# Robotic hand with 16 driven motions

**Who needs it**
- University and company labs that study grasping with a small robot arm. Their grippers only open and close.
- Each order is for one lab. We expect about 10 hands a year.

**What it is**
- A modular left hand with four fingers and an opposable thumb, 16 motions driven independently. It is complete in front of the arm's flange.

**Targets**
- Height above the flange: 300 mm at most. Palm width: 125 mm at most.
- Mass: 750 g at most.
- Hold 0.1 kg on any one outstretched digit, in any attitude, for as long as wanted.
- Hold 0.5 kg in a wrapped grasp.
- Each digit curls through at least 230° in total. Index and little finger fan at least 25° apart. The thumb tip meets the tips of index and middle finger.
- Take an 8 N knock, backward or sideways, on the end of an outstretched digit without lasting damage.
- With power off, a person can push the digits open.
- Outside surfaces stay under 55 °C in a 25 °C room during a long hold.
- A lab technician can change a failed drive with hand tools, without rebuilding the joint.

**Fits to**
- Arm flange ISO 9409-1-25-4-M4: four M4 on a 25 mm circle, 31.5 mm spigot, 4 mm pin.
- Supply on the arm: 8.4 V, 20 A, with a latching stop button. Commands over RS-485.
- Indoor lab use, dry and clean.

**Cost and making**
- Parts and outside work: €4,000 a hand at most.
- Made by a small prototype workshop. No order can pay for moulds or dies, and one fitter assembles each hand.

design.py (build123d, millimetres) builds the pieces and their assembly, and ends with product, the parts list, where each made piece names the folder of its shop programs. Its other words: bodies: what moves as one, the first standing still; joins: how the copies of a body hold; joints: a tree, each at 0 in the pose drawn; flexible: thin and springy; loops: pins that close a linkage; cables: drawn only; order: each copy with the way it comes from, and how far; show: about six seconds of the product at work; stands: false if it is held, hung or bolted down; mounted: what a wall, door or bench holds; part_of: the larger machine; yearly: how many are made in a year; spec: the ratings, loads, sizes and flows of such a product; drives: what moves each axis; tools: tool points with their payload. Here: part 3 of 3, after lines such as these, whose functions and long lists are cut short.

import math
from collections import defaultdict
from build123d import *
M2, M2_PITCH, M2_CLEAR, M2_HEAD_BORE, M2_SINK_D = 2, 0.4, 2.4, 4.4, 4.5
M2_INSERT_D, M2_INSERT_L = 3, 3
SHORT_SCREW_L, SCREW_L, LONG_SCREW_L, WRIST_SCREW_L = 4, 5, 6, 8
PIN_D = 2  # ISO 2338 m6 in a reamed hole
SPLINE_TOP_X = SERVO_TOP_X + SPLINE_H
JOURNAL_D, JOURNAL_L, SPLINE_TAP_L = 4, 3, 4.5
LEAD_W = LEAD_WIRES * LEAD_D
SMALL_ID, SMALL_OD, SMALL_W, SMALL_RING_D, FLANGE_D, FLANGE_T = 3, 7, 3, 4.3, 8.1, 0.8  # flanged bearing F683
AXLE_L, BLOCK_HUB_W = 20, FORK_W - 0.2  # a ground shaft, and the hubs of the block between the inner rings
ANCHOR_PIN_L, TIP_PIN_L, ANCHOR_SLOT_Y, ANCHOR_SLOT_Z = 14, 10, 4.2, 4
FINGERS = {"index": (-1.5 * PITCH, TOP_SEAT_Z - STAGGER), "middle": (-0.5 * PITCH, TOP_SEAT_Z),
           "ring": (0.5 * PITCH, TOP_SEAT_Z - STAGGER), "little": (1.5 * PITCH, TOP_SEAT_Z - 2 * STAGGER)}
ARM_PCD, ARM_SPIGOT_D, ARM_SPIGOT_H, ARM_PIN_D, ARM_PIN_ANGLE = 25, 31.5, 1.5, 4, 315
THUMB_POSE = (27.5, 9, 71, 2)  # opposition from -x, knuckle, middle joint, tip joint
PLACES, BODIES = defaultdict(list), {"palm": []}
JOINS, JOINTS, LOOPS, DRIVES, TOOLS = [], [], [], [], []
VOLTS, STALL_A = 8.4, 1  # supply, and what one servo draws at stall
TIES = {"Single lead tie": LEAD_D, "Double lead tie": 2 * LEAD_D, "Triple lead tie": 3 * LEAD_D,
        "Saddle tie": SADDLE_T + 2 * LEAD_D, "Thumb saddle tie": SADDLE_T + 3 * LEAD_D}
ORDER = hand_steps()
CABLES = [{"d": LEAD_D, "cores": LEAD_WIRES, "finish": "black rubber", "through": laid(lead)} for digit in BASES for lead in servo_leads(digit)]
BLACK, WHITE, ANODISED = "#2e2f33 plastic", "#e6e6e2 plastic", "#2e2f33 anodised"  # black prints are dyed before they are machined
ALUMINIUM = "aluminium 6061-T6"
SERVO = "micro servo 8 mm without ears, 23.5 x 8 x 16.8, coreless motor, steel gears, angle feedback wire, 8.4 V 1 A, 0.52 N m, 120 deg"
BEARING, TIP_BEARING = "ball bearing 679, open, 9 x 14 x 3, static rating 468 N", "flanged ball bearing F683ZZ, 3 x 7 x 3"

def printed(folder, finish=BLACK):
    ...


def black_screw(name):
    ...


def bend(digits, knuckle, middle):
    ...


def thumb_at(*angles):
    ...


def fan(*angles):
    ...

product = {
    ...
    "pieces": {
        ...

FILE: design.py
        "Spine": printed("spine"),
        "Middle link": printed("middle_link"),
        "Thumb link": printed("thumb_link"),
        "Tip block": printed("tip_block"),
        "Fingertip": printed("fingertip", WHITE),
        "Thumb tip": printed("thumb_tip", WHITE),
        "Carrier": {"folder": "carrier", "material": ALUMINIUM, "finish": "aluminium"},
        "Wrist adapter": {"folder": "wrist_adapter", "material": ALUMINIUM, "finish": "aluminium"},
        "Coupler": {"folder": "coupler", "material": ALUMINIUM, "finish": ANODISED},
        "Yoke": {"folder": "yoke", "material": ALUMINIUM, "finish": ANODISED},
        "Horn": {"folder": "horn", "material": ALUMINIUM, "finish": ANODISED},
        "Controller board": {"folder": "controller_board", "material": "FR4", "finish": "green plastic"},
        "Servo case": {"bought": SERVO, "material": "aluminium", "finish": "dark grey paint", "grams": 9},
        "Servo output": {"bought": SERVO, "material": "steel", "finish": "steel", "grams": 0.5,
                         "threads": [{"male": False, "d": M2, "pitch": M2_PITCH, "from": [0, 0, SPLINE_TOP_X], "to": [0, 0, SPLINE_TOP_X - SPLINE_TAP_L]}]},
        "Bearing inner ring": {"bought": BEARING, "material": "steel", "finish": "steel", "grams": 0.5},
        "Bearing outer ring": {"bought": BEARING, "material": "steel", "finish": "steel", "grams": 0.8},
        "Bearing shim": {"bought": "shim ring for an outer ring, 12.6 x 13.9 x 0.2", "material": "steel", "finish": "steel", "grams": 0.04},
        "Heat bed": {"bought": "two-part silicone gap filler, 2 W/mK, 0.1 ml", "material": "silicone", "finish": "grey plastic", "grams": 0.2},
        "Tip bearing inner ring": {"bought": TIP_BEARING, "material": "steel", "finish": "steel", "grams": 0.15},
        "Tip bearing outer ring": {"bought": TIP_BEARING, "material": "steel", "finish": "steel", "grams": 0.4},
        "Servo socket": {"bought": "PicoBlade 53047-0410 board socket, 4 poles, 1 A", "material": "PA66", "finish": "ivory plastic", "grams": 0.1},
        "Servo plug": {"bought": "PicoBlade 51021-0400 keyed plug, 4 poles, 1 A", "material": "PA66", "finish": "white plastic", "grams": 0.08},
        "Power socket": {"bought": "XT30UPB-M upright board socket, 2 poles, 15 A, 30 A peak", "material": "PA66", "finish": "yellow plastic", "grams": 1},
        "Bus socket": {"bought": "KK 254 22-27-2031 keyed upright board socket, 3 poles", "material": "PA66", "finish": "ivory plastic", "grams": 0.35},
        **{tie: {"bought": f"cable tie 1.8 x 71, nylon, 36 N, drawn up to {LEAD_W:g} x {height:.1f}", "material": "PA66", "finish": BLACK, "grams": 0.04,
                 "flexible": True} for tie, height in TIES.items()},
        # Screws that go into aluminium or into a servo get low-strength thread locker, which is not listed as a join
        "Cap screw": black_screw(f"ISO4762 M2x{SHORT_SCREW_L}"),
        "Toe screw": black_screw(f"ISO4762 M2x{LONG_SCREW_L}"),
        "Long cap screw": black_screw(f"ISO4762 M2x{LONG_SCREW_L}"),
        "Lug screw": black_screw(f"ISO7380 M2.5x{LONG_SCREW_L}"),
        "Thumb screw": black_screw(f"ISO4762 M2.5x{LONG_SCREW_L}"),
        "Pod screw": black_screw(f"ISO10642 M2x{SCREW_L}"),
        "Ear screw": black_screw(f"ISO10642 M2x{SHORT_SCREW_L}"),
        "Wrist screw": black_screw(f"ISO10642 M3x{WRIST_SCREW_L}"),
        "Pan screw": black_screw(f"ISO7045 M2x{SHORT_SCREW_L}"),
        "Set screw": black_screw(f"ISO4026 M2x{SCREW_L}"),
        "Anchor pin": {"bought": f"ISO2338 {PIN_D}x{ANCHOR_PIN_L}"},
        "Tip pin": {"bought": f"ISO2338 {PIN_D}x{TIP_PIN_L}"},
        "Tip axle": {"bought": f"ground shaft {SMALL_ID} f7 x {AXLE_L}, hardened stainless, chamfered", "material": "steel", "finish": "steel", "grams": 1.1},
        "M2 insert": {"bought": f"INSERT M2x{M2_INSERT_L}"},
    },
    "bodies": BODIES,
    "joins": JOINS,
    "joints": JOINTS,
    "loops": LOOPS,
    "drives": DRIVES,
    "tools": TOOLS,
    "cables": CABLES,
    "order": ORDER,
    "show": [
        {"move": fan(-15, -5, 5, 15) | thumb_at(38, 0, 0, 0), "seconds": 0.7},
        {"move": fan(0, 0, 0, 0) | thumb_at(-55, 15, 10, 10), "seconds": 0.8},
        {"move": bend(["index"], 15, 35) | thumb_at(15, 70, 10, 0), "seconds": 0.7},
        {"move": bend(["index"], 30, 57) | thumb_at(15, 80, 15, 0), "seconds": 0.5},
        {"move": bend(["index"], 5, 10) | bend(["middle"], 25, 35) | thumb_at(15, 80, 25, 0), "seconds": 0.5},
        {"move": bend(["middle"], 46, 56) | thumb_at(15, 80, 38, 0), "seconds": 0.5},
        {"move": bend(FINGERS, 15, 15) | thumb_at(-35, 25, 15, 15), "seconds": 0.6},
        {"move": bend(FINGERS, 75, 80) | thumb_at(-55, 35, 20, 25), "seconds": 0.8},
        {"move": thumb_at(-55, 60, 40, 50), "seconds": 0.4},
        {"move": thumb_at(-35, 25, 30, 15), "seconds": 0.4},
        {"move": bend(FINGERS, 0, 0) | thumb_at(*THUMB_POSE), "seconds": 0.8},
    ],
    "spec": {"grams": 580, "volts": VOLTS, "mates": [["Wrist adapter-1", f"PCD {ARM_PCD}"]]},
}
